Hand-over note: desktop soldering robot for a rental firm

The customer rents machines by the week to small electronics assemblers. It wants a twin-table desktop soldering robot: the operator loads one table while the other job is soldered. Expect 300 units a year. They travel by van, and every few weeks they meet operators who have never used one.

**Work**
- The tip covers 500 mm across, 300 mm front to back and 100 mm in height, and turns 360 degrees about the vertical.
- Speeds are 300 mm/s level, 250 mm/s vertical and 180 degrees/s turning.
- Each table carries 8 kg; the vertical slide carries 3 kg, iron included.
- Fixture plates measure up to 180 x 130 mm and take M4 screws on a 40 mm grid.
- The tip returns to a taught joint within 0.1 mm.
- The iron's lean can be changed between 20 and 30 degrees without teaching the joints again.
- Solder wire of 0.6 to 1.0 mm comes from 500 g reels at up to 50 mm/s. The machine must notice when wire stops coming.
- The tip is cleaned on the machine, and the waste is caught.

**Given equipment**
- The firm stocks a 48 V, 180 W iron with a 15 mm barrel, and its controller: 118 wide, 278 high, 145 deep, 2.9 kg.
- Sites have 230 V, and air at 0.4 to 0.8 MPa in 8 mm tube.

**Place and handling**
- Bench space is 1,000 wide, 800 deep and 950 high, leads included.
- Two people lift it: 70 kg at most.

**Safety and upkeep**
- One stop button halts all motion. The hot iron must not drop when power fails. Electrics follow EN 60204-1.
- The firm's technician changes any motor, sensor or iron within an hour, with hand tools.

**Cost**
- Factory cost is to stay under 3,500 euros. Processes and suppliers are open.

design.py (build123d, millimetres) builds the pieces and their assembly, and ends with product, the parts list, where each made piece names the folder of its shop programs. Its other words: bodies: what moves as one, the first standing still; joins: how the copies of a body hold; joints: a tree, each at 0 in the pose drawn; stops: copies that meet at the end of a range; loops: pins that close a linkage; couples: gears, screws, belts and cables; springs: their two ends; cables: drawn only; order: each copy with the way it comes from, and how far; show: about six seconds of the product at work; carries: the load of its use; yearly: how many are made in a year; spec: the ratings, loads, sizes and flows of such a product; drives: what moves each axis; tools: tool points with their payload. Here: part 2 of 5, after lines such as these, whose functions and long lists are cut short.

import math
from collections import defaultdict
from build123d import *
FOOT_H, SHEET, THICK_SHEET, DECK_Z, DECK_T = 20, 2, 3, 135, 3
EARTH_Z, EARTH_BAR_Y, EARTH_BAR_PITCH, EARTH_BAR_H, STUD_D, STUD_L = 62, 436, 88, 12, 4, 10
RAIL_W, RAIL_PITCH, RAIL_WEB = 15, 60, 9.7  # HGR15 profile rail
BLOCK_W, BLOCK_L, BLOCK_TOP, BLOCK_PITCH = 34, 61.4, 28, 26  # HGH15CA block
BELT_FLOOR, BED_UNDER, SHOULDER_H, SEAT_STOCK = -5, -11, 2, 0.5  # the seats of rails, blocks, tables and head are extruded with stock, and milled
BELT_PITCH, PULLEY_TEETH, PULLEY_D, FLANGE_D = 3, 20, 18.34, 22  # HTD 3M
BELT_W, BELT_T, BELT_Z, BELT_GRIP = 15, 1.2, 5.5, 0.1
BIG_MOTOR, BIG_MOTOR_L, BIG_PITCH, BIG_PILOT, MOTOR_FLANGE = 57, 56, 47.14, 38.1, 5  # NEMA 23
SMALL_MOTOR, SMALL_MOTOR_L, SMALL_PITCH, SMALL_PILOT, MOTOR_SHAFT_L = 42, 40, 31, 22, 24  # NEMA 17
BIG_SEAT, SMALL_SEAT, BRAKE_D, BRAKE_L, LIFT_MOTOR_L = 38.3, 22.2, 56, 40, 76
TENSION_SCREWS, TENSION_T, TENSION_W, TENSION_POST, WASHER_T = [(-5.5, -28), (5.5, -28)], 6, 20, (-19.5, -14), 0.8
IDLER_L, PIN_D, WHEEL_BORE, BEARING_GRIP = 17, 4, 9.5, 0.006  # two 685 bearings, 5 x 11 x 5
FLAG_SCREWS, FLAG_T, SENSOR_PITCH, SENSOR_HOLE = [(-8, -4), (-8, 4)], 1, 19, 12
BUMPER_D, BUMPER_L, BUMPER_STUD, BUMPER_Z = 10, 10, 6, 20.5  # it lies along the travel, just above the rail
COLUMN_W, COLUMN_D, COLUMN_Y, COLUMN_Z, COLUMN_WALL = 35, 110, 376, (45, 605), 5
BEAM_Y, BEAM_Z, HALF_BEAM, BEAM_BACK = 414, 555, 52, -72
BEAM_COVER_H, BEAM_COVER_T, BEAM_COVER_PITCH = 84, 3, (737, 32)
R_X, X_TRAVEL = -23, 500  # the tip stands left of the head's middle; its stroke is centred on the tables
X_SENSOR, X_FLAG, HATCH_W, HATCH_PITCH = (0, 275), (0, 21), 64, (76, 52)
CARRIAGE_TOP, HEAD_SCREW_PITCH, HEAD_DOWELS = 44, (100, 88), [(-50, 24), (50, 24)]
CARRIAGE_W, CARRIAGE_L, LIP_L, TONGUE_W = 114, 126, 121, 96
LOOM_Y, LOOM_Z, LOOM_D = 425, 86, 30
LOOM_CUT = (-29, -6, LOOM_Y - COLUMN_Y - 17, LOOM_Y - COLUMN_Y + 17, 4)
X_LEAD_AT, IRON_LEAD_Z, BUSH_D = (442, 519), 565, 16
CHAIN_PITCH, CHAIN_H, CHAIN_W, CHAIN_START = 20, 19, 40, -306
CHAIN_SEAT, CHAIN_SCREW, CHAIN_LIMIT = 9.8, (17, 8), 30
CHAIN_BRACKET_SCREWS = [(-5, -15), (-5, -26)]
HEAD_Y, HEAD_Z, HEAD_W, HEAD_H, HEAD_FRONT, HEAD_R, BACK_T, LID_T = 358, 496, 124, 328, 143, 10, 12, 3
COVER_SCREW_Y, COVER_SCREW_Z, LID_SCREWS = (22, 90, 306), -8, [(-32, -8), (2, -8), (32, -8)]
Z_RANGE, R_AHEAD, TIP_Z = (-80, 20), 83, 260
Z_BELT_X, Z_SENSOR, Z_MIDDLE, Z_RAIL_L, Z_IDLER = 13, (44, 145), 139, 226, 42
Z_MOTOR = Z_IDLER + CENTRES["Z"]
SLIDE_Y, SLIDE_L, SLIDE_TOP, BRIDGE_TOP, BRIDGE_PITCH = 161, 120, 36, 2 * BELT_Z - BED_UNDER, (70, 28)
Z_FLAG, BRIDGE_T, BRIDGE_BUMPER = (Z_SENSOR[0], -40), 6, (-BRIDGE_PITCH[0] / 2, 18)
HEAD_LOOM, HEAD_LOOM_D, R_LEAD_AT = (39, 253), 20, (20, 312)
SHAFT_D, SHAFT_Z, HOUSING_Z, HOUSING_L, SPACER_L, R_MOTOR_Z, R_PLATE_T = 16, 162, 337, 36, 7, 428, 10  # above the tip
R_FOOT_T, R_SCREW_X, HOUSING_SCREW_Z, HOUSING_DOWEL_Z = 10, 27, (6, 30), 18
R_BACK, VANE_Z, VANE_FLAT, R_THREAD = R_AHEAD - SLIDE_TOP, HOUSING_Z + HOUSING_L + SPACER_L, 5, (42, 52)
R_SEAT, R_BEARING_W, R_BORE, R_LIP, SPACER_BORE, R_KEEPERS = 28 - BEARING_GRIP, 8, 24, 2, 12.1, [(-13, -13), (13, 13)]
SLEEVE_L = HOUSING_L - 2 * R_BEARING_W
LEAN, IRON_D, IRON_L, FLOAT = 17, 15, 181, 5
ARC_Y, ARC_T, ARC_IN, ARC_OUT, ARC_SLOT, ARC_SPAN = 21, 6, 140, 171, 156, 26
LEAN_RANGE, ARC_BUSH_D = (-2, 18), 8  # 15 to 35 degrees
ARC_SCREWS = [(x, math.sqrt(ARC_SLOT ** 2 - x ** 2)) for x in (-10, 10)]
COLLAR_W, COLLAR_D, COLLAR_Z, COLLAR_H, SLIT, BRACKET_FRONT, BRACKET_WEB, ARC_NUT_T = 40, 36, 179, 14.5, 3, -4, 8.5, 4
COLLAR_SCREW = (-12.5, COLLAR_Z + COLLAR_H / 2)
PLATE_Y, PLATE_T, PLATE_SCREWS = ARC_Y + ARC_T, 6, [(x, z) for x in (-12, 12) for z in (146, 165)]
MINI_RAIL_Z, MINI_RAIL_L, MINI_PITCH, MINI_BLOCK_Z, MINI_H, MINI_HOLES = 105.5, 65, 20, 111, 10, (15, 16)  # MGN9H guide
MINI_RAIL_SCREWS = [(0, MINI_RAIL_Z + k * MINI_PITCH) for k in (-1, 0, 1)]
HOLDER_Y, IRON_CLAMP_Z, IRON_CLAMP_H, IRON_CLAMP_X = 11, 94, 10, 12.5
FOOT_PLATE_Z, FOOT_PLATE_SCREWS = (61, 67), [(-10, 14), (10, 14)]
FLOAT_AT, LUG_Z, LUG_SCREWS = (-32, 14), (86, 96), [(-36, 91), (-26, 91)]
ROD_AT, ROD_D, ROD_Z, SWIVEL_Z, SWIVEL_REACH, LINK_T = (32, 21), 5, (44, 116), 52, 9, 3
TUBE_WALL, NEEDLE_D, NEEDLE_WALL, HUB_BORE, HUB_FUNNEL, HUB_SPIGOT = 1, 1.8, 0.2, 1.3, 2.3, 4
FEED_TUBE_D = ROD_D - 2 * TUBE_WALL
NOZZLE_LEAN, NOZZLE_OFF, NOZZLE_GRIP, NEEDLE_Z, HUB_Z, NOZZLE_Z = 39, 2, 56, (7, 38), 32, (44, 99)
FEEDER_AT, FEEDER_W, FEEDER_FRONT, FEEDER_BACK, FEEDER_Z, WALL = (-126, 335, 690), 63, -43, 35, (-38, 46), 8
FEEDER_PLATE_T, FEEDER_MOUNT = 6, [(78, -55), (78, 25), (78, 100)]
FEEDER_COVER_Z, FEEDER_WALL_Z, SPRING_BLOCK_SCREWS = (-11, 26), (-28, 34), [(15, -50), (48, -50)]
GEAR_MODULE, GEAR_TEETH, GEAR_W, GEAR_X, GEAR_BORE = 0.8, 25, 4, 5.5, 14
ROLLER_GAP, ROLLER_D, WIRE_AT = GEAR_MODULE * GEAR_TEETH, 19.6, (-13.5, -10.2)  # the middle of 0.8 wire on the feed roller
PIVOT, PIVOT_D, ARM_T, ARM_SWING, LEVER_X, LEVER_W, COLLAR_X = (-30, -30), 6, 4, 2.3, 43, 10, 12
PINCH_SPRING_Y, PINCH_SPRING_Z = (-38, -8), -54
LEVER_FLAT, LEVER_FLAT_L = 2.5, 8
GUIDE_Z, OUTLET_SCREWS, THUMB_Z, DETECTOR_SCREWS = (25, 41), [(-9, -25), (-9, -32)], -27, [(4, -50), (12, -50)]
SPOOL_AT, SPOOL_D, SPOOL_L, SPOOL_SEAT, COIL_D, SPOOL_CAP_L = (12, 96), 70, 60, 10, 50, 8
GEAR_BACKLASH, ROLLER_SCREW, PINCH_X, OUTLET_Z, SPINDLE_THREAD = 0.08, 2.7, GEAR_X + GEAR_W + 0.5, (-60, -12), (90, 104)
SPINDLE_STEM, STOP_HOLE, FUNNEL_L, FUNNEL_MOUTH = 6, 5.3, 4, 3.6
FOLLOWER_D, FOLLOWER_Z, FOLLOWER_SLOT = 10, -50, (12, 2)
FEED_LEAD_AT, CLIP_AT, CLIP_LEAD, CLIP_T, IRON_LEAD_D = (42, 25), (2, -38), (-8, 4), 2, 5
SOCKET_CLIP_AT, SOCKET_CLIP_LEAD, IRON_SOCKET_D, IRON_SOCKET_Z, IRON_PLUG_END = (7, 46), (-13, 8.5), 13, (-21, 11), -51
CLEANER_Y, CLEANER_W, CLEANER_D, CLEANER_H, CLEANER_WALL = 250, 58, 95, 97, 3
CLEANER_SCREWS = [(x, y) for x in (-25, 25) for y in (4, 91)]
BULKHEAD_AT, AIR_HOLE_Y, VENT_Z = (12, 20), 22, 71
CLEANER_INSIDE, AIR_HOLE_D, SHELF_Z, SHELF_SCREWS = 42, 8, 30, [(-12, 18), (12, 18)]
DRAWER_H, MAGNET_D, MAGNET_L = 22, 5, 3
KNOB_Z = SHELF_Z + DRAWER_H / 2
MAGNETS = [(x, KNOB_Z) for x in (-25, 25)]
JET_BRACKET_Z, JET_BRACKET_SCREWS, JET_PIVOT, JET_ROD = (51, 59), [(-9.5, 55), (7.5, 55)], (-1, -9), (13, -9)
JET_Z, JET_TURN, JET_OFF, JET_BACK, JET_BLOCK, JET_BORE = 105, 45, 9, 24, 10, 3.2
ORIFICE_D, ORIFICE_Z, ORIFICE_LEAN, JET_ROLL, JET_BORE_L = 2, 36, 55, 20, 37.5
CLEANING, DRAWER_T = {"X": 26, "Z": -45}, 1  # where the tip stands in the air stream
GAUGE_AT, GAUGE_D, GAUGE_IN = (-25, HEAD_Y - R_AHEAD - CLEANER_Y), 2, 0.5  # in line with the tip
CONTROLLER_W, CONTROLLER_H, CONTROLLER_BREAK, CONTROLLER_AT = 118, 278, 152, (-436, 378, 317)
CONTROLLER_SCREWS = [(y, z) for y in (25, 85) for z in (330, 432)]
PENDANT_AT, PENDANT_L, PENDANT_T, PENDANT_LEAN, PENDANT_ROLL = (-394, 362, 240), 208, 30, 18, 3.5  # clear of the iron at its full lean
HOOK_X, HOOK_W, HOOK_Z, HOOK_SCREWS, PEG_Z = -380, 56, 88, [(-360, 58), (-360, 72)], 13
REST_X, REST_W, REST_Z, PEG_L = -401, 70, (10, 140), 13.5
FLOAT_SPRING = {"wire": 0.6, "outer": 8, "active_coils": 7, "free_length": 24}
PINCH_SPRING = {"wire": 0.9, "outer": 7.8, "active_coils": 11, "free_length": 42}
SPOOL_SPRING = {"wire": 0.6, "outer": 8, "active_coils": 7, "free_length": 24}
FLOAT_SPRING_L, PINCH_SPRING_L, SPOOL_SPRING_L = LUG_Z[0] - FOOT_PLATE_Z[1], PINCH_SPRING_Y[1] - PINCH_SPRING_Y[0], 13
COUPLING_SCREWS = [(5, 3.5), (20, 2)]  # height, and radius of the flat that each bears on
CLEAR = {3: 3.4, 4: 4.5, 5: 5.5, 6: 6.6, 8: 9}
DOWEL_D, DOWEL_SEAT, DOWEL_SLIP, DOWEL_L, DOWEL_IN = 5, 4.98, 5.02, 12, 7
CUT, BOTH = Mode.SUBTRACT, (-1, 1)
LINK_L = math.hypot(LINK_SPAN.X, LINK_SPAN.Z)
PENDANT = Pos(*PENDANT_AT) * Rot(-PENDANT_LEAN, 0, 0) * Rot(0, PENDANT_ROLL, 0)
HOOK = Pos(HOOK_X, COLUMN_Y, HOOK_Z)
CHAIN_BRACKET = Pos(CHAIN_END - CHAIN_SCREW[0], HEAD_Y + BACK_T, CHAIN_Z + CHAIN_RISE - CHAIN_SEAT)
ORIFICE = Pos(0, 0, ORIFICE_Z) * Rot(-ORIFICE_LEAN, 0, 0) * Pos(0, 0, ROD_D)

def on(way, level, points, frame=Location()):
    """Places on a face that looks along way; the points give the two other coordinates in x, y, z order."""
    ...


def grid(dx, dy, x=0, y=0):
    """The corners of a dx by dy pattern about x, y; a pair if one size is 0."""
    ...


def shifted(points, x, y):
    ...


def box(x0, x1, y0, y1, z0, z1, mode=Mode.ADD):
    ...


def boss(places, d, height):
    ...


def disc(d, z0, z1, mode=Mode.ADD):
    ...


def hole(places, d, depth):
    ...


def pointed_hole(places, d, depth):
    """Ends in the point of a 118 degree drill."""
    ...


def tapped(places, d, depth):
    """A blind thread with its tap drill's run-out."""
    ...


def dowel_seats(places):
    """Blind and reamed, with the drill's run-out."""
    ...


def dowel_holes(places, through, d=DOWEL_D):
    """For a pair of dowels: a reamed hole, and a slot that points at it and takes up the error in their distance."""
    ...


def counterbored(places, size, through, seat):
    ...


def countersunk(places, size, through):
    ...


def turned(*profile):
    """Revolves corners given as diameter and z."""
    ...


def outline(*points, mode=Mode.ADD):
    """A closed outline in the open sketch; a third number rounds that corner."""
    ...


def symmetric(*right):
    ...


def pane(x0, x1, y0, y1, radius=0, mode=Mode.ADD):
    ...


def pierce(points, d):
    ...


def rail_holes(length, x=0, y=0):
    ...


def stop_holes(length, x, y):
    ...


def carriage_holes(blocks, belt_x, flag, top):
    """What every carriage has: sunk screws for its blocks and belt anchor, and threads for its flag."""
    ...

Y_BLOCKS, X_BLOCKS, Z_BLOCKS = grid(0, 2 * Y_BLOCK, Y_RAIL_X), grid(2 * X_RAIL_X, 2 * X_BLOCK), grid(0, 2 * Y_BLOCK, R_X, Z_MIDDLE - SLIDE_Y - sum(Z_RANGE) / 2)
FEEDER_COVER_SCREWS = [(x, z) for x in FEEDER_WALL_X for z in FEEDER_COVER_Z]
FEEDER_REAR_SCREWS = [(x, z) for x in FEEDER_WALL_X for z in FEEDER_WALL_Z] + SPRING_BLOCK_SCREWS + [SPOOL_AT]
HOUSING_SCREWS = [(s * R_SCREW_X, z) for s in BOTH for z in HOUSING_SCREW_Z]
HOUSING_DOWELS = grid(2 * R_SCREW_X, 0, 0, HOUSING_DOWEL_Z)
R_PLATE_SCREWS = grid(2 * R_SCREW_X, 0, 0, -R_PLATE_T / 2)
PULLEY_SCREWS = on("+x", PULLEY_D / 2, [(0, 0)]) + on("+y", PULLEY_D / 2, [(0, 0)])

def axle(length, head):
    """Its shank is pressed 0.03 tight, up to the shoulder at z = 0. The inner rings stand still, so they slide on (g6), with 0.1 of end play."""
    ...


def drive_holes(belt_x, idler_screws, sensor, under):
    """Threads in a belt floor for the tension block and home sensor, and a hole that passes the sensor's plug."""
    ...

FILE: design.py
def make_x_carriage():
    """Its blocks are centred on the tip; its two lips reach round the beam cover and carry the head"""
    lip, half, end = BEAM_COVER_H / 2 + 1, CARRIAGE_W / 2, -CARRIAGE_L / 2
    with BuildPart() as carriage:
        with BuildSketch(Plane.XZ.offset(-end)):
            outline(*symmetric((half, BLOCK_TOP), (half, CARRIAGE_TOP), (lip, CARRIAGE_TOP), (lip, SLIDE_TOP)))
        extrude(amount=R_X - LIP_L)
        box(-half, half, end, end - R_X, SLIDE_TOP, CARRIAGE_TOP, CUT)
        with BuildSketch(), Locations(*grid(TONGUE_W + 30, 0, 0, end)):
            RectangleRounded(30, -2 * R_X, 5.2)
        extrude(amount=CARRIAGE_TOP, mode=CUT)
        carriage_holes(X_BLOCKS, 0, X_FLAG, CARRIAGE_TOP)
        tapped(on("+z", CARRIAGE_TOP, grid(*HEAD_SCREW_PITCH, 0, -R_X)), 5, 10.5)
        dowel_seats(on("+z", CARRIAGE_TOP, shifted(HEAD_DOWELS, 0, -R_X)))
    return carriage.part


def make_chain_bracket():
    reach, t = LOOM_Y - HEAD_Y - BACK_T, THICK_SHEET
    with BuildPart() as bracket:
        with BuildSketch(Plane.YZ):
            outline((0, -34), (0, 0, 2 * t), (reach + 20, 0), (reach + 20, -t), (t, -t, t), (t, -34))
        extrude(amount=13, both=True)
        hole(on("+z", 0, grid(0, 2 * CHAIN_SCREW[1], 0, reach)), 3, t)
        hole(on("-y", 0, CHAIN_BRACKET_SCREWS), CLEAR[4], t)
    return bracket.part


# ================================================================ Head
def from_beam(points):
    """Points of the X carriage, in the head's frame."""
    return [(y, BEAM_Z - HEAD_Z - x) for x, y in points]


def make_back_plate():
    half, left, right = HEAD_W / 2 - SHEET, Z_BELT_X - 13, Z_BELT_X + 13
    threads = (rail_holes(Z_RAIL_L, R_X, Z_MIDDLE) + stop_holes(Z_RAIL_L, R_X, Z_MIDDLE)[:1] + grid(*BRIDGE_PITCH, Z_BELT_X, Z_MOTOR)
               + shifted(FEEDER_MOUNT, FEEDER_AT[0], FEEDER_AT[2] - HEAD_Z)
               + shifted(CHAIN_BRACKET_SCREWS, CHAIN_BRACKET.position.X, CHAIN_BRACKET.position.Z - HEAD_Z))
    with BuildPart() as plate:
        box(-half, half, 0, HEAD_H, -BACK_T, 0)
        with BuildSketch():
            outline((-13, -10), (53, -10), (53, 215, 6), (right, 215), (right, Z_MOTOR + 14, 6), (left, Z_MOTOR + 14, 6),
                    (left, 215), (-13, 215, 6))  # room for belt, anchor and sensor
        extrude(amount=BELT_FLOOR, mode=CUT)
        hole(on("+z", 0, threads), 4, BACK_T)
        hole(on("+z", 0, [HEAD_LOOM]), HEAD_LOOM_D, BACK_T)
        dowel_holes(on("+z", 0, from_beam(HEAD_DOWELS)), BACK_T)
        counterbored(on("+z", 0, from_beam(grid(*HEAD_SCREW_PITCH))), 5, BACK_T, BACK_T + BELT_FLOOR)
        drive_holes(Z_BELT_X, shifted(TENSION_SCREWS, 0, Z_IDLER), Z_SENSOR, -BACK_T)
        sides = [(y, COVER_SCREW_Z) for y in COVER_SCREW_Y]
        tapped(on("+x", half, sides) + on("-x", -half, sides) + on("-y", 0, LID_SCREWS) + on("+y", HEAD_H, LID_SCREWS), 3, 7)
    return plate.part


def make_z_motor_bridge():
    with BuildPart() as bridge:
        with BuildSketch(Plane.XZ):
            outline(*symmetric((30, BRIDGE_TOP - BRIDGE_T), (30, 0), (40, 0), (40, BRIDGE_TOP)))
        extrude(amount=BIG_MOTOR / 2, both=True)
        disc(BIG_SEAT, BRIDGE_TOP - BRIDGE_T, BRIDGE_TOP, CUT)
        hole(on("+z", BRIDGE_TOP, grid(BIG_PITCH, BIG_PITCH)), 4, BRIDGE_T)
        hole(on("+z", BRIDGE_TOP, grid(*BRIDGE_PITCH)), CLEAR[4], BRIDGE_TOP)
        tapped(on("-y", -BIG_MOTOR / 2, [BRIDGE_BUMPER]), 4, BUMPER_STUD + 1.5)
    return bridge.part


def make_z_slide():
    rise = TIP_Z - HEAD_Z - SLIDE_Y
    threads = shifted(HOUSING_SCREWS, R_X, rise + HOUSING_Z) + shifted(R_PLATE_SCREWS, R_X, rise + R_MOTOR_Z)
    with BuildPart() as slide:
        with BuildSketch(Plane.XY.offset(BLOCK_TOP)):
            RectangleRounded(112, SLIDE_L, 3)
            pierce(threads, 4)
            pierce(shifted(HOUSING_DOWELS, R_X, rise + HOUSING_Z), DOWEL_SEAT)
            pierce(grid(SENSOR_PITCH, 0, R_X, rise + VANE_Z + 0.5), 3)
        extrude(amount=SLIDE_TOP - BLOCK_TOP)
        carriage_holes(Z_BLOCKS, Z_BELT_X, Z_FLAG, SLIDE_TOP)
    return slide.part


def coil_spring(sizes, length):
    with BuildPart() as spring:
        disc(sizes["outer"], 0, length)
        disc(sizes["outer"] - 2 * sizes["wire"], 0, length, CUT)
    return spring.part


def r_bracket_outline(half, root):
    outline(*symmetric((half, -half, 4), (half, R_BACK - R_FOOT_T, root), (32, R_BACK - R_FOOT_T), (32, R_BACK)))


def make_r_housing():
    """One K7 bore for two 7001 bearings: a lip holds them below, two washers above"""
    with BuildPart() as housing:
        with BuildSketch(Plane.XY.offset(-R_LIP)):
            r_bracket_outline(18, 5.2)
        extrude(amount=HOUSING_L + R_LIP)
        disc(R_BORE, -R_LIP, 0, CUT)
        disc(R_SEAT, 0, HOUSING_L, CUT)
        chamfer(housing.edges().filter_by(GeomType.CIRCLE).group_by(SortBy.RADIUS)[-1].sort_by(Axis.Z)[-1], 0.3)
        tapped(on("+z", HOUSING_L, R_KEEPERS), 4, 10)
        hole(on("+y", R_BACK, HOUSING_SCREWS), CLEAR[4], R_FOOT_T)
        dowel_holes(on("+y", R_BACK, HOUSING_DOWELS), R_FOOT_T)
    return housing.part


def make_r_motor_plate():
    with BuildPart() as plate:
        with BuildSketch():
            r_bracket_outline(21, 2.2)
            Circle(SMALL_SEAT / 2, mode=CUT)
        extrude(amount=-R_PLATE_T)
        counterbored(on("-z", -R_PLATE_T, grid(SMALL_PITCH, SMALL_PITCH)), 3, R_PLATE_T, 4.5)
        hole(on("+y", R_BACK, R_PLATE_SCREWS), CLEAR[4], R_FOOT_T)
    return plate.part


def make_r_shaft():
    """z = 0 is the shoulder under the lower bearing; M12 x 1 for the locknut."""
    low, thread, journal = SHAFT_Z - HOUSING_Z, R_THREAD, 12 + BEARING_GRIP
    with BuildPart() as shaft:
        turned((0, low), (SHAFT_D - 1.2, low), (SHAFT_D, low + 0.6), (SHAFT_D, 0), (journal, 0), (journal, HOUSING_L + 1), (12, thread[0] - 2),
               (10.6, thread[0] - 2), (10.6, thread[0]), (12, thread[0]), (12, thread[1] - 0.8), (10.4, thread[1]), (8, thread[1]), (8, 64.5), (7, 65), (0, 65))
        box(-6, 6, -7, -VANE_FLAT, thread[0] - 1, 65, CUT)  # clocks the vane
        box(-6, 6, -7, -COUPLING_SCREWS[0][1], thread[1] + 2, 65, CUT)
    return shaft.part


def make_r_spacer():
    """Bears on the inner ring only, and backs the vane under the whole locknut"""
    with BuildPart() as spacer:
        turned((SPACER_BORE, 0), (16, 0), (16, 1), (21, 1), (21, SPACER_L), (SPACER_BORE, SPACER_L))
    return spacer.part


def make_r_sleeve():
    """Ground to one length with the outer sleeve, so that the locknut draws the bearings to their matched preload"""
    return make_ring(SPACER_BORE, 17, SLEEVE_L)


def make_r_outer_sleeve():
    return make_ring(R_BORE, 27.8, SLEEVE_L)


def make_r_vane():
    """Half a disc: the sensor tells on which side of zero the shaft stands, so homing never winds the leads up"""
    with BuildPart() as vane:
        with BuildSketch():
            Circle(30)
            pane(-31, 0, -31, 31, mode=CUT)
            Circle(12)
            Circle(6.15, mode=CUT)
            pane(-6, 6, -8, -VANE_FLAT - 0.1)
        extrude(amount=FLAG_T)
    return vane.part


def make_head_cover():
    half = HEAD_W / 2
    with BuildPart() as cover:
        with BuildSketch(Plane.XZ.offset(LID_T)):
            outline(*symmetric((half, HEAD_FRONT, HEAD_R), (half, -BACK_T), (half - SHEET, -BACK_T), (half - SHEET, HEAD_FRONT - SHEET, HEAD_R - SHEET)))
        extrude(amount=-HEAD_H - LID_T)
        hole(on("+x", half, [(y, COVER_SCREW_Z) for y in COVER_SCREW_Y]), CLEAR[3], HEAD_W)
    return cover.part


def make_head_top():
    with BuildPart() as top:
        with BuildSketch(Plane.XZ):
            outline(*symmetric((HEAD_W / 2, -BACK_T), (HEAD_W / 2, HEAD_FRONT, HEAD_R)))
            pierce(LID_SCREWS, CLEAR[3])
        extrude(amount=-LID_T)
    return top.part


def make_head_bottom():
    gap = SHEET + 0.3
    with BuildPart() as bottom:
        with BuildSketch(Plane.XZ):
            outline(*symmetric((HEAD_W / 2 - gap, -BACK_T), (HEAD_W / 2 - gap, HEAD_FRONT - gap, HEAD_R - gap)))
            pierce(LID_SCREWS, CLEAR[3])
            pierce([(R_X, R_AHEAD)], SHAFT_D + 4)
        extrude(amount=LID_T)
    return bottom.part


# ================================================================ Iron set
def make_shaft_bracket():
    """A slit collar grips the shaft, whose end stands on the block below; the lower pair of holes is spare."""
    low, top, front = ARC_IN - 4, COLLAR_Z + COLLAR_H, -COLLAR_D / 2
    with BuildPart() as bracket:
        with BuildSketch(Plane.YZ):
            outline((ARC_Y, low), (ARC_Y, top), (front, top), (front, COLLAR_Z), (BRACKET_WEB, COLLAR_Z), (BRACKET_WEB, SHAFT_Z),
                    (BRACKET_FRONT, SHAFT_Z), (BRACKET_FRONT, low))
        extrude(amount=COLLAR_W / 2, both=True)
        disc(SHAFT_D, COLLAR_Z, top, CUT)
        box(-SLIT / 2, SLIT / 2, front, 0, COLLAR_Z, top, CUT)
        hole(on("-x", -COLLAR_W / 2, [COLLAR_SCREW]), CLEAR[4], COLLAR_W)
        counterbored(on("-y", BRACKET_FRONT, ARC_SCREWS + shifted(ARC_SCREWS, 0, -14.5)), 4, ARC_Y - BRACKET_FRONT, 20)
    return bracket.part


def leaning(points, angle):
    c, s = math.cos(math.radians(angle)), math.sin(math.radians(angle))
    return [(x * c - z * s, x * s + z * c) for x, z in points]


def make_arc_bracket():
    """Centred on the tip, so that the tip stays put when the lean is changed; its slot runs on two bushes."""
    bush = math.degrees(math.asin(ARC_SCREWS[1][0] / ARC_SLOT))
    with BuildPart() as arc:
        with BuildSketch(Plane.XZ.offset(-ARC_Y)) as shape:
            Circle(ARC_OUT)
            Circle(ARC_IN, mode=CUT)
            outline((0, 0), *leaning([(0, 2 * ARC_OUT)], ARC_SPAN), *leaning([(0, 2 * ARC_OUT)], -ARC_SPAN), mode=Mode.INTERSECT)
            fillet(shape.vertices(), 2)
            SlotArc(Edge.make_circle(ARC_SLOT, start_angle=90 - bush - LEAN_RANGE[1], end_angle=90 + bush - LEAN_RANGE[0]), ARC_BUSH_D + 0.1, mode=CUT)
            pierce(leaning(PLATE_SCREWS, LEAN) + leaning(PLATE_SCREWS, -LEAN), 4)
        extrude(amount=-ARC_T)
        chamfer(arc.faces().sort_by(Axis.Y)[0].edges().filter_by(lambda edge: edge.is_closed), 1)
    return arc.part


def make_arc_nut():
    with BuildPart() as nut:
        with BuildSketch(Plane.XZ.offset(-PLATE_Y)):
            with Locations((0, ARC_SCREWS[0][1])):
                SlotOverall(34, 14)
            pierce(ARC_SCREWS, 4)
        extrude(amount=-ARC_NUT_T)
    return nut.part


def make_iron_plate():
    low = FOOT_PLATE_Z[1] + FLOAT
    with BuildPart() as plate:
        with BuildSketch(Plane.XZ.offset(-PLATE_Y)):
            outline((19, low, 2), (19, 170, 2), (-19, 170, 2), (-19, LUG_Z[1], 3.5), (-40, LUG_Z[1], 1), (-40, LUG_Z[0], 1),
                    (-19, LUG_Z[0], 3.5), (-19, low, 2))
            pierce(PLATE_SCREWS, CLEAR[4])
            pierce(LUG_SCREWS, CLEAR[3])
            pierce(MINI_RAIL_SCREWS, 3)
        extrude(amount=-PLATE_T)
    return plate.part


def barrel_seat():
    """Half of the split housing; the halves stand 1 apart on the barrel."""
    pane(-17, 17, 0.5, HOLDER_Y)
    Circle(IRON_D / 2, mode=CUT)


def make_iron_carriage():
    thick = PLATE_Y - MINI_H - HOLDER_Y
    with BuildPart() as carriage:
        box(-17, 17, HOLDER_Y, HOLDER_Y + thick, FOOT_PLATE_Z[1], 125)
        with BuildSketch(Plane.XY.offset(IRON_CLAMP_Z)):
            barrel_seat()
        extrude(amount=IRON_CLAMP_H / 2, both=True)
        counterbored(on("-y", HOLDER_Y, grid(*MINI_HOLES, 0, MINI_BLOCK_Z)), 3, thick, 3)
        hole(on("+y", HOLDER_Y + thick, grid(2 * IRON_CLAMP_X, 0, 0, IRON_CLAMP_Z)), 3, HOLDER_Y + thick)
        tapped(on("-z", FOOT_PLATE_Z[1], FOOT_PLATE_SCREWS), 3, 7)
    return carriage.part


def make_iron_clamp():
    with BuildPart() as clamp:
        with BuildSketch():
            barrel_seat()
        extrude(amount=IRON_CLAMP_H / 2, both=True)
        counterbored(on("+y", HOLDER_Y, grid(2 * IRON_CLAMP_X, 0)), 3, HOLDER_Y, 8)
    return clamp.part


def make_foot_plate():
    """Seats the float spring, holds the needle rod, and stops on the iron plate."""
    low, high = FOOT_PLATE_Z
    with BuildPart() as foot:
        with BuildSketch(Plane.XY.offset(low)):
            pane(-40, 40, 8.5, 31, 3)
            pierce(FOOT_PLATE_SCREWS, CLEAR[3])
            pierce([FLOAT_AT], 4)
            pierce([ROD_AT], ROD_D + 0.1)
        extrude(amount=high - low)
        hole(on("+x", 40, [(ROD_AT[1], (low + high) / 2)]), 3, 40 - ROD_AT[0])
    return foot.part


def make_spring_lug():
    with BuildPart() as lug:
        with BuildSketch(Plane.XY.offset(LUG_Z[0])):
            outline((-40, PLATE_Y), (-40, 8, 2), (-22, 8, 2), (-22, PLATE_Y))
            pierce([FLOAT_AT], CLEAR[4])
        extrude(amount=LUG_Z[1] - LUG_Z[0])
        tapped(on("+y", PLATE_Y, LUG_SCREWS), 3, 7)
    return lug.part


def make_float_spring():
    return coil_spring(FLOAT_SPRING, FLOAT_SPRING_L)


def rod(length):
    with BuildPart() as bar:
        turned((0, 0), (ROD_D - 0.8, 0), (ROD_D, 0.4), (ROD_D, length - 0.4), (ROD_D - 0.8, length), (0, length))
    return bar.part


def make_needle_rod():
    return rod(ROD_Z[1] - ROD_Z[0])


def make_swivel():
    """One M3 thread runs through: a set screw at one end, the link's screw at the other."""
    with BuildPart() as swivel:
        with BuildSketch():
            pane(-6, 6, -7, SWIVEL_REACH, 1)
            Circle(ROD_D / 2 + 0.05, mode=CUT)
        extrude(amount=6, both=True)
        hole(on("+y", SWIVEL_REACH, [(0, 0)]), 3, SWIVEL_REACH + 7)
    return swivel.part


def make_needle_link():
    with BuildPart() as link:
        with BuildSketch(Plane.XZ):
            SlotCenterPoint((LINK_L / 2, 0), (0, 0), 13)
            pierce([(0, 0), (LINK_L, 0)], CLEAR[3])
        extrude(amount=-LINK_T)
    return link.part


def make_nozzle_tube():
    with BuildPart() as tube:
        disc(ROD_D, *NOZZLE_Z)
        disc(ROD_D - 2 * TUBE_WALL, *NOZZLE_Z, CUT)
    return tube.part


def make_needle_hub():
    """A funnel leads the wire into a bore narrower than the needle's, so that it meets no edge."""
    top, end, seat, spigot = NOZZLE_Z[0], NOZZLE_Z[0] + HUB_SPIGOT, NEEDLE_D + 0.1, FEED_TUBE_D - 0.1
    with BuildPart() as hub:
        turned((seat, HUB_Z), (3, HUB_Z), (6, HUB_Z + 3), (6, top), (spigot, top), (spigot, end), (HUB_FUNNEL, end),
               (HUB_BORE, end - (HUB_FUNNEL - HUB_BORE) / 2), (HUB_BORE, NEEDLE_Z[1]), (seat, NEEDLE_Z[1]))
    return hub.part


def make_needle():
    with BuildPart() as needle:
        disc(NEEDLE_D, *NEEDLE_Z)
        disc(NEEDLE_D - 2 * NEEDLE_WALL, *NEEDLE_Z, CUT)
    return needle.part


# ================================================================ Feeder
def make_feeder_plate():
    with BuildPart() as plate:
        with BuildSketch(Plane.XZ.offset(-FEEDER_BACK)):
            pane(-18, 88, -71, 117, 2)
            pierce(FEEDER_MOUNT + FEEDER_REAR_SCREWS, CLEAR[4])
            pierce([FEED_LEAD_AT], BUSH_D)
            pierce([CLIP_AT, SOCKET_CLIP_AT], 3)
        extrude(amount=-FEEDER_PLATE_T)
    return plate.part


def make_feeder_side():
    low, high = FEEDER_Z
    with BuildPart() as side:
        with BuildSketch(Plane.YZ):
            outline((FEEDER_FRONT, low), (FEEDER_BACK, low), (FEEDER_BACK, high), (FEEDER_FRONT, high, 3))
            pierce([PIVOT], PIVOT_D)
        extrude(amount=WALL)
        tapped(on("-y", FEEDER_FRONT, [(WALL / 2, z) for z in FEEDER_COVER_Z]), 3, 7)
        tapped(on("+y", FEEDER_BACK, [(WALL / 2, z) for z in FEEDER_WALL_Z]), 4, 8)
    return side.part


def make_roller_plate():
    """Carries the motor. The pinch roller's pin swings in a hole that stops it both ways: opened, the rollers stand 1.6 apart and the gears still mesh by 0.4."""
    side = make_feeder_side()
    stop = shifted(leaning([(-ROLLER_GAP - PIVOT[0], -PIVOT[1])], ARM_SWING / 2), *PIVOT)
    with BuildPart() as plate:
        add(side)
        hole(on("-x", 0, [(0, 0)]), SMALL_SEAT, WALL)
        counterbored(on("-x", 0, grid(SMALL_PITCH, SMALL_PITCH)), 3, WALL, 4.5)
        hole(on("-x", 0, stop), STOP_HOLE, WALL)
        hole(on("-x", 0, OUTLET_SCREWS + [(WIRE_AT[1], z) for z in GUIDE_Z]), CLEAR[3], WALL)
    return plate.part


def make_feeder_cover():
    (low, high), front = FEEDER_Z, FEEDER_FRONT - SHEET
    with BuildPart() as cover:
        with BuildSketch(Plane.YZ):
            outline((front, low), (FEEDER_FRONT, low), (FEEDER_FRONT, high, SHEET), (FEEDER_BACK - 0.5, high),
                    (FEEDER_BACK - 0.5, high + SHEET), (front, high + SHEET, 2 * SHEET))
        extrude(amount=FEEDER_W)
        box(LEVER_X - 8, LEVER_X + 8, front, FEEDER_FRONT, low, low + 14, CUT)
        hole(on("-y", front, FEEDER_COVER_SCREWS), CLEAR[3], SHEET)
        hole(on("-y", front, [(COLLAR_X, PIVOT[1])]), 6.5, SHEET)  # for the collar's key
    return cover.part


def make_spring_block():
    with BuildPart() as block:
        box(0, 60, -14, FEEDER_BACK, -63, FEEDER_Z[0])
        hole(on("-y", -14, [(LEVER_X, PINCH_SPRING_Z)]), 8.5, PINCH_SPRING_Y[1] + 14)
        tapped(on("+y", FEEDER_BACK, SPRING_BLOCK_SCREWS), 4, 8)
        tapped(on("-x", 0, DETECTOR_SCREWS), 3, 7)
    return block.part


def roller_rim():
    """From the gear's seat, knurled and 0.03 tight, over the rim that grips the wire."""
    seat, step = GEAR_BORE + 0.03, GEAR_X + GEAR_W
    return [(GEAR_BORE - 0.5, GEAR_X - 0.2), (seat, GEAR_X + 0.3), (seat, step), (17, step), (17, step + 0.5), (ROLLER_D, step + 0.5), (ROLLER_D, 17)]


def make_feed_roller():
    with BuildPart() as roller:
        turned((5, -1.7), (5.6, -2), (GEAR_BORE - 0.5, -2), *roller_rim(), (5, 17))
        hole(on("+x", GEAR_BORE / 2, [(0, ROLLER_SCREW)]), 3, GEAR_BORE / 2)
    return roller.part


def make_pinch_roller():
    """Both bearing seats lie beyond the gear, so that its press fit doesn't close them."""
    end, seat = PINCH_X + IDLER_L, 11 - BEARING_GRIP
    with BuildPart() as roller:
        turned(*roller_rim(), (16, 17), (16, 21), (14, end), (11.6, end), (seat, end - 0.3), (seat, end - 5), (WHEEL_BORE, end - 5),
               (WHEEL_BORE, PINCH_X + 5), (seat, PINCH_X + 5), (seat, PINCH_X), (11.2, PINCH_X - 0.4), (11.2, GEAR_X - 0.2))
    return roller.part


def make_pinch_pin():
    """Its end passes through the arm into the roller plate's stop hole."""
    return axle(PINCH_X + 2.5, 3)


def make_feed_gear():
    pitch = GEAR_MODULE * GEAR_TEETH / 2
    base, root, top = pitch * math.cos(math.radians(20)), pitch - 1.25 * GEAR_MODULE, pitch + GEAR_MODULE

    def flank(radius, tooth, side):
        unroll = lambda r: math.sqrt(max(r / base, 1) ** 2 - 1) - math.acos(min(base / r, 1))
        half = (math.pi * GEAR_MODULE / 2 - GEAR_BACKLASH) / (2 * pitch) + unroll(pitch) - unroll(radius)
        angle = 2 * math.pi * tooth / GEAR_TEETH + side * half
        return radius * math.cos(angle), radius * math.sin(angle)

    with BuildPart() as gear:
        with BuildSketch():
            with BuildLine():
                for k in range(GEAR_TEETH):
                    for s in BOTH:
                        Line(flank(root, k, s), flank(base, k, s))
                        ThreePointArc(flank(base, k, s), flank(pitch, k, s), flank(top, k, s))
                    Line(flank(top, k, -1), flank(top, k, 1))
                    Line(flank(root, k, 1), flank(root, k + 1, -1))
            make_face()
            Circle(GEAR_BORE / 2, mode=CUT)
        extrude(amount=GEAR_W, dir=(0, 0, 1))
    return gear.part


def make_pinch_arm():
    with BuildPart() as arm:
        with BuildSketch(Plane.YZ.offset(-0.3)):
            SlotCenterPoint(((PIVOT[0] - ROLLER_GAP) / 2, PIVOT[1] / 2), PIVOT, 12)
        extrude(amount=-ARM_T)
        boss(on("-x", -0.3, [(-ROLLER_GAP, 0)]), 6.8, PINCH_X - 0.3)
        hole(on("+x", 0, [(-ROLLER_GAP, 0)]), PIN_D, PINCH_X)
        hole(on("+x", 0, [PIVOT]), PIVOT_D, PINCH_X)
    return arm.part


def make_pinch_shaft():
    """Pressed 0.04 tight into the arm, with the flat for the lever's set screw to the front; runs 0.05 free in the feeder's sides"""
    end = -ARM_T - 0.3
    with BuildPart() as shaft:
        turned((0, end - 1), (8, end - 1), (8, end), (6.04, end), (6.04, -0.6), (5.95, -0.3), (5.95, FEEDER_W - 1.5), (5, FEEDER_W - 1), (0, FEEDER_W - 1))
        box(-PIVOT_D, -LEVER_FLAT, -PIVOT_D, PIVOT_D, LEVER_X - LEVER_FLAT_L / 2, LEVER_X + LEVER_FLAT_L / 2, CUT)
    return shaft.part


def make_shaft_collar():
    with BuildPart() as collar:
        turned((6, -3.5), (6.6, -3.8), (14, -3.8), (14, 3.8), (6.6, 3.8), (6, 3.5))
        hole(on("-x", -7, [(0, 0)]), 3, 7)
    return collar.part


def make_release_lever():
    with BuildPart() as lever:
        with BuildSketch(Plane.YZ):
            outline((-44, -27, 2), (-36, -23, 4), (-23, -23, 5), (-23, -37, 4), (-36, -44, 6), (-36, -63, 2), (-44, -63, 2))
            pierce([PIVOT], PIVOT_D)
        extrude(amount=LEVER_W / 2, both=True)
        hole(on("-y", -44, [(0, PIVOT[1])]), 3, PIVOT[0] + 44)
        hole(on("+y", -36, [(0, PINCH_SPRING_Z)]), 8.2, -36 - PINCH_SPRING_Y[0])
    return lever.part


def make_pinch_spring():
    return coil_spring(PINCH_SPRING, PINCH_SPRING_L)


def make_wire_guide():
    eye = -WIRE_AT[0]
    with BuildPart() as guide:
        turned((0, 0), (10, 0), (10, eye - 2), (6, eye - 2), (6, eye + 2), (10, eye + 2), (10, eye + 3.5), (9, eye + 4), (0, eye + 4))
        tapped(on("-z", 0, [(0, 0)]), 3, 6)
        hole(on("+y", 3, [(0, eye)]), 2, 6)
    return guide.part


def make_outlet_block():
    with BuildPart() as block:
        with BuildSketch(Plane.XY.offset(-36)):
            pane(-20, 0, -16, -2, 1)
            pierce([WIRE_AT], ROD_D + 0.1)
        extrude(amount=17)
        tapped(on("+x", 0, OUTLET_SCREWS), 3, 6)
        hole(on("-x", -20, [(WIRE_AT[1], THUMB_Z)]), 3, 20 + WIRE_AT[0])
    return block.part


def make_outlet_tube():
    with BuildPart() as tube:
        disc(ROD_D, *OUTLET_Z)
        disc(ROD_D - 2 * TUBE_WALL, *OUTLET_Z, CUT)
        with BuildSketch(Plane.XZ), Locations((0, FOLLOWER_Z)):
            SlotOverall(*FOLLOWER_SLOT, rotation=90)  # the detector's wheel reaches the wire here
        extrude(amount=-ROD_D, mode=CUT)
    return tube.part


def make_outlet_funnel():
    """Its 60 degree mouth leads the wire into a bore narrower than the feed tube's"""
    spigot, throat = FEED_TUBE_D - 0.1, FUNNEL_L - (FUNNEL_MOUTH - HUB_BORE) / 2 / math.tan(math.radians(30))
    with BuildPart() as funnel:
        turned((HUB_BORE, -HUB_SPIGOT), (spigot, -HUB_SPIGOT), (spigot, 0), (ROD_D, 0), (ROD_D, FUNNEL_L), (FUNNEL_MOUTH, FUNNEL_L), (HUB_BORE, throat))
    return funnel.part


def make_spool_spindle():
    (start, end), neck = SPINDLE_THREAD, SPOOL_SEAT + SPOOL_L - 2
    with BuildPart() as spindle:
        turned((0, 0), (18, 0), (18, SPOOL_SEAT), (11.8, SPOOL_SEAT), (11.8, neck - 0.5), (10.8, neck), (SPINDLE_STEM, neck),
               (SPINDLE_STEM, start - 2.5), (SPINDLE_STEM - 1, start - 2), (4, start - 2), (4, end - 0.5), (3, end), (0, end))
        tapped(on("-z", 0, [(0, 0)]), 4, 8)
    return spindle.part


def make_spool_cap():
    bore = CLEAR[SPINDLE_STEM]
    with BuildPart() as cap:
        turned((bore, 0), (22, 0), (22, SPOOL_CAP_L - 2), (18, SPOOL_CAP_L), (bore, SPOOL_CAP_L))
    return cap.part


def make_spool_spring():
    """Presses the cap on the reel with 5 N, and with 6.5 N when the nut is run right down"""
    return coil_spring(SPOOL_SPRING, SPOOL_SPRING_L)


# ================================================================ Cleaner and holders
def make_cleaner_box():
    half, inside, wall = CLEANER_W / 2, CLEANER_INSIDE / 2, CLEANER_WALL
    with BuildPart() as cleaner:
        with BuildSketch():
            pane(-half, half, 0, CLEANER_D, 1)
            pane(-inside, inside, wall, CLEANER_D - wall, 1, mode=CUT)
        extrude(amount=CLEANER_H)
        with BuildSketch(Plane.XZ):
            pane(-20, 20, 62, CLEANER_H + 15, 10)
        extrude(amount=-wall, mode=CUT)
        with BuildSketch(Plane.XZ.offset(-CLEANER_D)):
            pane(-inside, inside, SHELF_Z - 0.5, SHELF_Z + DRAWER_H + 2.5, 2.2)  # the drawer's way out
        extrude(amount=wall + 1, mode=CUT)
        hole(on("+y", CLEANER_D, grid(18, 18, 0, VENT_Z) + [(0, VENT_Z)]), 6.5, wall)
        hole(on("+y", CLEANER_D, SHELF_SCREWS), CLEAR[3], wall)
        hole(on("+y", CLEANER_D, MAGNETS), MAGNET_D + 0.1, MAGNET_L)
        hole(on("-y", 0, [BULKHEAD_AT]), 10, wall)
        hole(on("-y", 0, JET_BRACKET_SCREWS), 3, wall)
        pointed_hole(on("+z", CLEANER_H, [GAUGE_AT]), GAUGE_D, GAUGE_IN)  # shows whether the tip stands on the turning axis
        tapped(on("-z", 0, CLEANER_SCREWS) + on("+z", CLEANER_H, CLEANER_SCREWS[1::2]), 3, 7)
    return cleaner.part


def make_cleaner_shelf():
    """Carries the drawer, and shuts the air tube and the deck's hole off from the solder"""
    front, rear, low = CLEANER_WALL + 0.3, CLEANER_D - CLEANER_WALL, SHELF_SCREWS[0][1] - 5
    with BuildPart() as shelf:
        with BuildSketch(Plane.YZ):
            outline((front, SHELF_Z), (rear, SHELF_Z, 2 * SHEET), (rear, low), (rear - SHEET, low), (rear - SHEET, SHELF_Z - SHEET, SHEET), (front, SHELF_Z - SHEET))
        extrude(amount=CLEANER_INSIDE / 2 - 1, both=True)
        box(0.3 - CLEANER_INSIDE / 2, CLEANER_INSIDE / 2 - 0.3, front, rear - 2 * SHEET - 0.5, SHELF_Z - SHEET, SHELF_Z)
        hole(on("+y", rear, SHELF_SCREWS), 3, SHEET)
    return shelf.part


def make_cleaner_lid():
    with BuildPart() as lid:
        with BuildSketch():
            pane(-CLEANER_W / 2, CLEANER_W / 2, 60, CLEANER_D, 2)
            pierce(CLEANER_SCREWS[1::2], CLEAR[3])
        extrude(amount=SHEET)
    return lid.part

def make_waste_drawer():
    """Fills the box from wall to wall. Its rear plate stops on the box, where two magnets hold it"""
    t, half, front, rear = DRAWER_T, CLEANER_INSIDE / 2 - 0.5, CLEANER_WALL + 0.5, CLEANER_D + DRAWER_T
    bend, plate = 3 * t, DRAWER_H + 5
    with BuildPart() as drawer:
        with BuildSketch(Plane.XZ.offset(-front - bend)):
            outline(*symmetric((half, 0, 2 * t), (half, DRAWER_H), (half - t, DRAWER_H), (half - t, t, t)))
        extrude(amount=front + 2 * bend - rear)
        with BuildSketch(Plane.YZ):
            outline((front, DRAWER_H), (front, 0, 2 * t), (rear, 0, 2 * t), (rear, plate), (rear - t, plate), (rear - t, t, t), (front + t, t, t), (front + t, DRAWER_H))
        extrude(amount=half - bend, both=True)
        box(-half, half, front, front + t, bend, DRAWER_H)
        box(1 - CLEANER_W / 2, CLEANER_W / 2 - 1, rear - t, rear, bend, plate)
        for s in BOTH:
            box(s * (half - t), s * half, front + t + 0.3, rear - t - 0.3, bend, DRAWER_H)
        hole(on("+y", rear, [(0, KNOB_Z - SHELF_Z)]), CLEAR[4], t)
    return drawer.part


def make_jet_bracket():
    with BuildPart() as bracket:
        with BuildSketch(Plane.XY.offset(JET_BRACKET_Z[0])):
            outline((-13, 0), (-13, -4), (-5, -4, 1.6), (-5, -14, 2), (3, -14, 2), (3, -4, 1.6), (11, -4), (11, 0))
            pierce([JET_PIVOT], CLEAR[3])
        extrude(amount=JET_BRACKET_Z[1] - JET_BRACKET_Z[0])
        hole(on("+y", 0, JET_BRACKET_SCREWS), CLEAR[3], 4)
    return bracket.part


def make_jet_arm():
    """Swings on the bracket; x = 0 is the rod."""
    with BuildPart() as arm:
        with BuildSketch():
            pane(-18, 7, -JET_BLOCK / 2, JET_BLOCK / 2, 1)
            Circle(ROD_D / 2 + 0.05, mode=CUT)
            pierce([(JET_PIVOT[0] - JET_ROD[0], 0)], 3)
        extrude(amount=JET_BLOCK / 2, both=True)
        hole(on("+x", 7, [(0, 0)]), 3, 7)
    return arm.part


def make_jet_rod():
    return rod(JET_Z + JET_BLOCK / 2 - JET_BRACKET_Z[1])


def make_jet_clamp():
    with BuildPart() as clamp:
        with BuildSketch():
            pane(-7, JET_OFF + 5, -JET_BLOCK / 2, JET_BLOCK / 2, 1)
            Circle(ROD_D / 2 + 0.05, mode=CUT)
        extrude(amount=JET_BLOCK / 2 + 1, both=True)
        hole(on("+y", JET_BLOCK / 2, [(JET_OFF, 0)]), ROD_D + 0.1, JET_BLOCK)
        hole(on("-x", -7, [(0, 0)]) + on("+z", 7, [(JET_OFF, 0)]), 3, 7)
    return clamp.part


def make_air_jet():
    """M5 for the throttle elbow at z = 0. A slanted hole blows down past the tip into the drawer"""
    with BuildPart() as jet:
        turned((JET_BORE, 0), (8, 0), (8, 14), (ROD_D, 16), (ROD_D, 42), (4, 46), (0, 46), (0, JET_BORE_L + 0.6), (JET_BORE, JET_BORE_L))
        hole([ORIFICE], ORIFICE_D, ROD_D)
        tapped(on("-z", 0, [(0, 0)]), 5, 6)
    return jet.part


def make_controller_plate():
    with BuildPart() as plate:
        with BuildSketch(Plane.YZ):
            pane(12, 98, 0, 124, 3)
            pierce(shifted(CONTROLLER_SCREWS, 0, -CONTROLLER_AT[2]), CLEAR[4])
        extrude(amount=SHEET)
    return plate.part


def make_pendant_hook():
    """The pendant hangs on a peg and lies on the sloping leg, which is wider than its keys"""
    lean, top, t = math.radians(PENDANT_LEAN), 172, THICK_SHEET
    back = lambda z: PENDANT_AT[1] - COLUMN_Y + (z + HOOK_Z - PENDANT_AT[2]) * math.tan(lean)
    with BuildPart() as hook:
        with BuildSketch(Plane.YZ):
            outline((0, -38), (0, t, 2 * t), (back(t) + t / math.cos(lean), t, t), (back(top) + t * math.cos(lean), top - t * math.sin(lean)),
                    (back(top), top), (back(0), 0, 2 * t), (-t, 0, t), (-t, -38))
        extrude(amount=HOOK_W / 2, both=True)
        with Locations(Pos(REST_X - HOOK_X, back(0), 0) * Rot(-PENDANT_LEAN, 0, 0)):
            box(-REST_W / 2, REST_W / 2, 0, t, *REST_Z)
        hole(on("+y", 0, shifted(HOOK_SCREWS, -HOOK_X, -HOOK_Z)), CLEAR[4], t)
        hole(on("-y", 0, [(0, PEG_Z)], HOOK.inverse() * PENDANT), 4, t)
    return hook.part


# ================================================================ Standard parts
def hex_socket(across, top, depth):
    with BuildSketch(Plane.XY.offset(top)) as key:
        RegularPolygon(across / 2, 6, major_radius=False)
    extrude(key.sketch, -depth, mode=CUT)


def make_screw(d, length):
    head, key = {3: (5.5, 2.5), 4: (7, 3), 5: (8.5, 4), 6: (10, 5)}[d]
    with BuildPart() as screw:
        turned((0, -length), (0.76 * d, -length), (d, 0.12 * d - length), (d, 0), (head, 0), (head, 0.9 * d), (0.9 * head, d), (0, d))
        hex_socket(key, d, 0.55 * d)
    return screw.part


def make_button_screw(d, length):
    with BuildPart() as screw:
        turned((0, -length), (0.76 * d, -length), (d, 0.12 * d - length), (d, 0), (1.9 * d, 0), (1.9 * d, 0.08 * d), (1.6 * d, 0.3 * d), (0.9 * d, 0.55 * d), (0, 0.55 * d))
        hex_socket({3: 2, 4: 2.5}[d], 0.55 * d, 0.35 * d)
    return screw.part


def make_countersunk_screw(d, length):
    with BuildPart() as screw:
        turned((0, -length), (0.8 * d, -length), (d, 0.1 * d - length), (d, -0.62 * d), (2.24 * d, 0), (0, 0))
        hex_socket(2, 0, 0.44 * d)
    return screw.part


def make_set_screw(d, length):
    with BuildPart() as screw:
        turned((0, -length), (0.76 * d, -length), (d, 0.12 * d - length), (d, 0), (0, 0))
        hex_socket(1.5, 0, 0.52 * d)
    return screw.part


def make_nut(d, across, height):
    with BuildPart() as nut:
        with BuildSketch():
            RegularPolygon(across / 2, 6, major_radius=False)
            Circle(d / 2, mode=CUT)
        extrude(amount=height)
    return nut.part


def make_ring(bore, outside, height):
    with BuildPart() as ring:
        disc(outside, 0, height)
        disc(bore, 0, height, CUT)
    return ring.part


def make_pin(d, length):
    with BuildPart() as pin:
        turned((0, 0), (0.8 * d, 0), (d, 0.1 * d), (d, length - 0.1 * d), (0.8 * d, length), (0, length))
    return pin.part


def make_magnet():
    with BuildPart() as magnet:
        disc(MAGNET_D, 0, MAGNET_L)
        chamfer(magnet.edges().filter_by(GeomType.CIRCLE), 0.15)
    return magnet.part


def make_stud():
    with BuildPart() as stud:
        turned((0, 0), (STUD_D, 0), (STUD_D, STUD_L - 0.5), (STUD_D - 1, STUD_L), (0, STUD_L))
    return stud.part


def make_clinch_nut():
    with BuildPart() as nut:
        turned((3, -0.9), (4.2, -0.9), (4.2, 0), (6.3, 0), (6.3, 1.5), (3, 1.5))
    return nut.part


def make_knurled_nut():
    with BuildPart() as nut:
        turned((4, 0), (8, 0), (8, 5.2), (16, 5.2), (16, 9.2), (4, 9.2))
    return nut.part


def make_thumb_screw():
    with BuildPart() as screw:
        turned((0, -12), (2.3, -12), (3, -11.6), (3, 0), (7, 0), (7, 6.5), (6, 7), (0, 7))
    return screw.part


def make_foot():
    with BuildPart() as foot:
        turned((0, -FOOT_H), (30, -FOOT_H), (33, 2 - FOOT_H), (41, 0), (8, 0), (8, 10), (0, 10))
    return foot.part


def make_bumper():
    with BuildPart() as bumper:
        turned((0, -BUMPER_STUD), (3, -BUMPER_STUD), (4, 0.5 - BUMPER_STUD), (4, 0), (BUMPER_D, 0), (BUMPER_D, BUMPER_L), (0, BUMPER_L))
    return bumper.part


def make_grommet(d, length):
    bore = d - 4
    with BuildPart() as grommet:
        turned((bore, -length), (d + 0.2, -length), (d + 0.2, 0), (d + 3, 0), (d + 2, 1.5), (bore, 1.5))
    return grommet.part


def make_edge_trim():
    with BuildPart() as trim:
        for grown, z, height in ((0.1, 0, SHEET), (1.5, SHEET, 0.8)):
            with BuildSketch(Plane.XY.offset(z)):
                pane(*LOOM_CUT)
                offset(amount=grown)
            extrude(amount=height)
        with BuildSketch():
            pane(*LOOM_CUT)
            offset(amount=-1)
        extrude(amount=2 * SHEET, mode=CUT)
    return trim.part


def make_cable_clip(centre, d):
    """Its screw stands at the origin; the lead runs along y."""
    with BuildPart() as clip:
        with BuildSketch(Plane.XZ):
            pane(centre[0], 4, 0, CLIP_T)
            with Locations(centre):
                Circle(centre[1])
                Circle(d / 2, mode=CUT)
        extrude(amount=5, both=True)
        hole(on("+z", CLIP_T, [(0, 0)]), CLEAR[3], CLIP_T)
    return clip.part


def make_gland():
    with BuildPart() as gland:
        turned((6, -8), (12, -8), (12, 5.5), (16.8, 5.5), (16.8, 16), (12, 22), (6, 22))
        with BuildSketch():
            RegularPolygon(7.5, 6, major_radius=False)
            Circle(3, mode=CUT)
        extrude(amount=3.5)
    return gland.part


# ================================================================ Bought drive parts
def rail_section(width, height, gap=0, mode=Mode.ADD):
    half, waist = width / 2 + gap, 0.4 * width + gap
    outline(*symmetric((half, 0), (half, 0.45 * height + gap), (waist, 0.55 * height), (waist, 0.7 * height),
                       (half, 0.8 * height - gap), (half, height + gap)), mode=mode)


def make_rail(length):
    with BuildPart() as rail:
        with BuildSketch(Plane.XZ):
            rail_section(RAIL_W, RAIL_W)
        extrude(amount=length / 2, both=True)
        counterbored(on("+z", RAIL_W, rail_holes(length)), 4, RAIL_W, RAIL_WEB)
    return rail.part


def make_rail_block():
    with BuildPart() as block:
        box(-BLOCK_W / 2, BLOCK_W / 2, -20, 20, 4.3, BLOCK_TOP)
        box(0.5 - BLOCK_W / 2, BLOCK_W / 2 - 0.5, -BLOCK_L / 2, BLOCK_L / 2, 4.3, BLOCK_TOP - 4)  # ball returns and wipers
        with BuildSketch(Plane.XZ):
            rail_section(RAIL_W, RAIL_W, 0.05)
        extrude(amount=BLOCK_L, both=True, mode=CUT)
        hole(on("+z", BLOCK_TOP, grid(BLOCK_PITCH, BLOCK_PITCH)), 4, 6)
    return block.part


def make_mini_rail():
    with BuildPart() as rail:
        with BuildSketch(Plane.XZ):
            rail_section(9, 6.5)
        extrude(amount=MINI_RAIL_L / 2, both=True)
        counterbored(on("+z", 6.5, shifted(MINI_RAIL_SCREWS, 0, -MINI_RAIL_Z)), 3, 6.5, 3)
    return rail.part


def make_mini_block():
    with BuildPart() as block:
        with BuildSketch(Plane.XZ):
            pane(-10, 10, 2, MINI_H)
            rail_section(9, 6.5, 0.05, CUT)
        extrude(amount=20, both=True)
        hole(on("+z", MINI_H, grid(*MINI_HOLES)), 3, 4)
    return block.part


def make_big_motor(length=BIG_MOTOR_L):
    with BuildPart() as motor:
        with BuildSketch():
            RectangleRounded(BIG_MOTOR, BIG_MOTOR, 4)
            pierce(grid(BIG_PITCH, BIG_PITCH), CLEAR[4])
        extrude(amount=-MOTOR_FLANGE)
        with BuildSketch(Plane.XY.offset(-MOTOR_FLANGE)):
            Rectangle(BIG_MOTOR, BIG_MOTOR)
            with Locations(*grid(BIG_MOTOR, BIG_MOTOR)):
                RectangleRounded(19, 19, 4, mode=CUT)
        extrude(amount=MOTOR_FLANGE - length)
        disc(BIG_PILOT, 0, 1.6)
        box(-8, 8, -BIG_MOTOR / 2 - 7, -BIG_MOTOR / 2, 2 - length, 12 - length)  # keyed socket
        disc(8.06, 3 - length, 2, CUT)
        disc(30.4, 11.9 - length, -11.9, CUT)
    return motor.part


def make_brake_motor():
    """Springs shut the brake at its rear whenever the coil has no current."""
    plain, middle = make_big_motor(LIFT_MOTOR_L), -LIFT_MOTOR_L - BRAKE_L / 2
    with BuildPart() as motor:
        add(plain)
        disc(BRAKE_D, -LIFT_MOTOR_L - BRAKE_L, -LIFT_MOTOR_L)
        box(-4, 4, -BIG_MOTOR / 2 - 7, 1 - BRAKE_D / 2, middle - 4, middle + 4)  # keyed socket
    return motor.part


def make_big_rotor(length=BIG_MOTOR_L):
    with BuildPart() as rotor:
        turned((0, 4 - length), (8, 4 - length), (8, 12 - length), (30, 12 - length), (30, -12), (8, -12), (8, MOTOR_SHAFT_L - 0.5), (7, MOTOR_SHAFT_L), (0, MOTOR_SHAFT_L))
        box(3.5, 5, -4, 4, 5, MOTOR_SHAFT_L, CUT)
    return rotor.part


def make_small_motor():
    with BuildPart() as motor:
        with BuildSketch() as body:
            Rectangle(SMALL_MOTOR, SMALL_MOTOR)
            chamfer(body.vertices(), 4)
        extrude(amount=-SMALL_MOTOR_L)
        disc(SMALL_PILOT, 0, 2)
        box(-8, 8, -SMALL_MOTOR / 2 - 7, -SMALL_MOTOR / 2, 1 - SMALL_MOTOR_L, 11 - SMALL_MOTOR_L)  # keyed socket
        hole(on("+z", 0, grid(SMALL_PITCH, SMALL_PITCH)), 3, 4.5)
        disc(5.06, 2 - SMALL_MOTOR_L, 2, CUT)
        disc(22.4, -32.1, -7.9, CUT)
    return motor.part


def make_small_rotor():
    with BuildPart() as rotor:
        turned((0, -37), (5, -37), (5, -32), (22, -32), (22, -8), (5, -8), (5, MOTOR_SHAFT_L - 0.4), (4.2, MOTOR_SHAFT_L), (0, MOTOR_SHAFT_L))
        box(2, 3, -3, 3, 5, MOTOR_SHAFT_L, CUT)
    return rotor.part


def toothed_wheel(bore):
    """z = 0 is the middle of the belt."""
    turned((bore, -9), (FLANGE_D, -9), (FLANGE_D, -8), (PULLEY_D, -8), (PULLEY_D, 8), (FLANGE_D, 8), (FLANGE_D, 9), (bore, 9))
    with PolarLocations(PULLEY_D / 2 - 0.3, PULLEY_TEETH):
        Cylinder(0.95, 16, mode=CUT)


def make_pulley():
    """Without a hub: its two set screws lie under the tooth gaps."""
    with BuildPart() as pulley:
        toothed_wheel(8)
        hole(PULLEY_SCREWS, 3, PULLEY_D / 2)
    return pulley.part


def make_idler():
    with BuildPart() as idler:
        toothed_wheel(7)
    return idler.part


def make_belt(centres):
    """From the motor at y = 0 to the idler."""
    with BuildPart() as belt:
        with BuildSketch(), Locations((0, -centres / 2)):
            SlotCenterToCenter(centres, PULLEY_D + 2 * BELT_T, rotation=90)
            SlotCenterToCenter(centres, PULLEY_D, rotation=90, mode=CUT)
        extrude(amount=BELT_W / 2, both=True)
    return belt.part


def make_coupling():
    with BuildPart() as coupling:
        turned((8, 0), (19, 0), (19, 9), (16, 9), (16, 16), (19, 16), (19, 25), (5, 25), (5, 13), (8, 13))
        hole(on("+x", 9.5, [(0, z) for z, _ in COUPLING_SCREWS]), 3, 9.5)
    return coupling.part


def chain_fork(x):
    """The outer cheeks at a link's joint: an eye, and an arc that limits the bend."""
    hole(on("+y", CHAIN_W / 2 - 2.9, [(x, 0)]), CHAIN_H + 0.7, CHAIN_W - 5.8)
    with BuildSketch(Plane.XZ) as eye, Locations((x, 0)):
        Circle(2.1)
        SlotArc(Edge.make_circle(6, start_angle=180 - CHAIN_LIMIT, end_angle=180), 3.2)
    extrude(eye.sketch, CHAIN_W, both=True, mode=CUT)


def chain_tongue(x):
    """The inner cheeks at a link's joint, with pivot and stop pegs."""
    for way, s in (("+y", 1), ("-y", -1)):
        hole(on(way, s * CHAIN_W / 2, [(x, 0)]), CHAIN_H + 0.7, 3.1)
        boss(on(way, s * (CHAIN_W / 2 - 3.1), [(x, 0)]), 4, 3.1)
        boss(on(way, s * (CHAIN_W / 2 - 3.1), [(x - 6, 0)]), 3, 2.6)


def make_chain_link():
    inner = CHAIN_W / 2 - 6
    with BuildPart() as link:
        with BuildSketch(Plane.XZ):
            SlotCenterPoint((CHAIN_PITCH / 2, 0), (0, 0), CHAIN_H)
        extrude(amount=CHAIN_W / 2, both=True)
        box(-CHAIN_PITCH, 2 * CHAIN_PITCH, -inner, inner, -CHAIN_H, CHAIN_H, CUT)
        for s in BOTH:
            box(6.5, 13.5, -inner, inner, s * (CHAIN_H / 2 - 1.8), s * CHAIN_H / 2)
        chain_fork(0)
        chain_tongue(CHAIN_PITCH)
    return link.part


def make_chain_end(side):
    """side -1: the fixed end on the beam; 1: the moving end, which lies upside down on the head's bracket."""
    inner = CHAIN_W / 2 - 6
    with BuildPart() as end:
        with BuildSketch(Plane.XZ):
            Circle(CHAIN_H / 2)
            outline((0, -CHAIN_H / 2), (0, CHAIN_H / 2), (side * 12, CHAIN_H / 2), (side * 12, -CHAIN_H / 2))
            outline(*[(side * x, side * z) for x, z in ((11, -CHAIN_H / 2), (14, -CHAIN_H / 2), (25, 4), (25, CHAIN_SEAT), (11, CHAIN_SEAT))])
        extrude(amount=CHAIN_W / 2, both=True)
        box(-30, 30, -inner, inner, -CHAIN_H, CHAIN_H, CUT)
        box(side * 11, side * 25, -inner, inner, side * (CHAIN_SEAT - 3), side * CHAIN_SEAT)
        (chain_fork if side > 0 else chain_tongue)(0)
        countersunk(chain_screws(side), 3, 3)
    return end.part


def chain_screws(side, frame=Location()):
    return on("-z" if side > 0 else "+z", side * (CHAIN_SEAT - 3), grid(0, 2 * CHAIN_SCREW[1], side * CHAIN_SCREW[0]), frame)


# ================================================================ Bought soldering parts
def make_iron():
    with BuildPart() as iron:
        turned((5.5, 14), (10, 14), (10, 20), (11.5, 20), (11.5, 49), (17, 49), (20, 51), (20, 57), (IRON_D, 57), (IRON_D, IRON_L - 2),
               (IRON_D - 3, IRON_L), (0, IRON_L), (0, 31), (5.5, 31))
        with Locations((0, 0, 53)), PolarLocations(10.3, 12):
            Cylinder(1, 8, mode=CUT)
    return iron.part


def make_tip():
    """Its collar is drawn against the heater's end by the tip nut."""
    with BuildPart() as tip:
        turned((0, 0), (1.6, 0), (4, 8), (4, 12), (7.5, 12), (7.5, 14), (5.4, 14), (5.4, 30), (0, 30))
    return tip.part
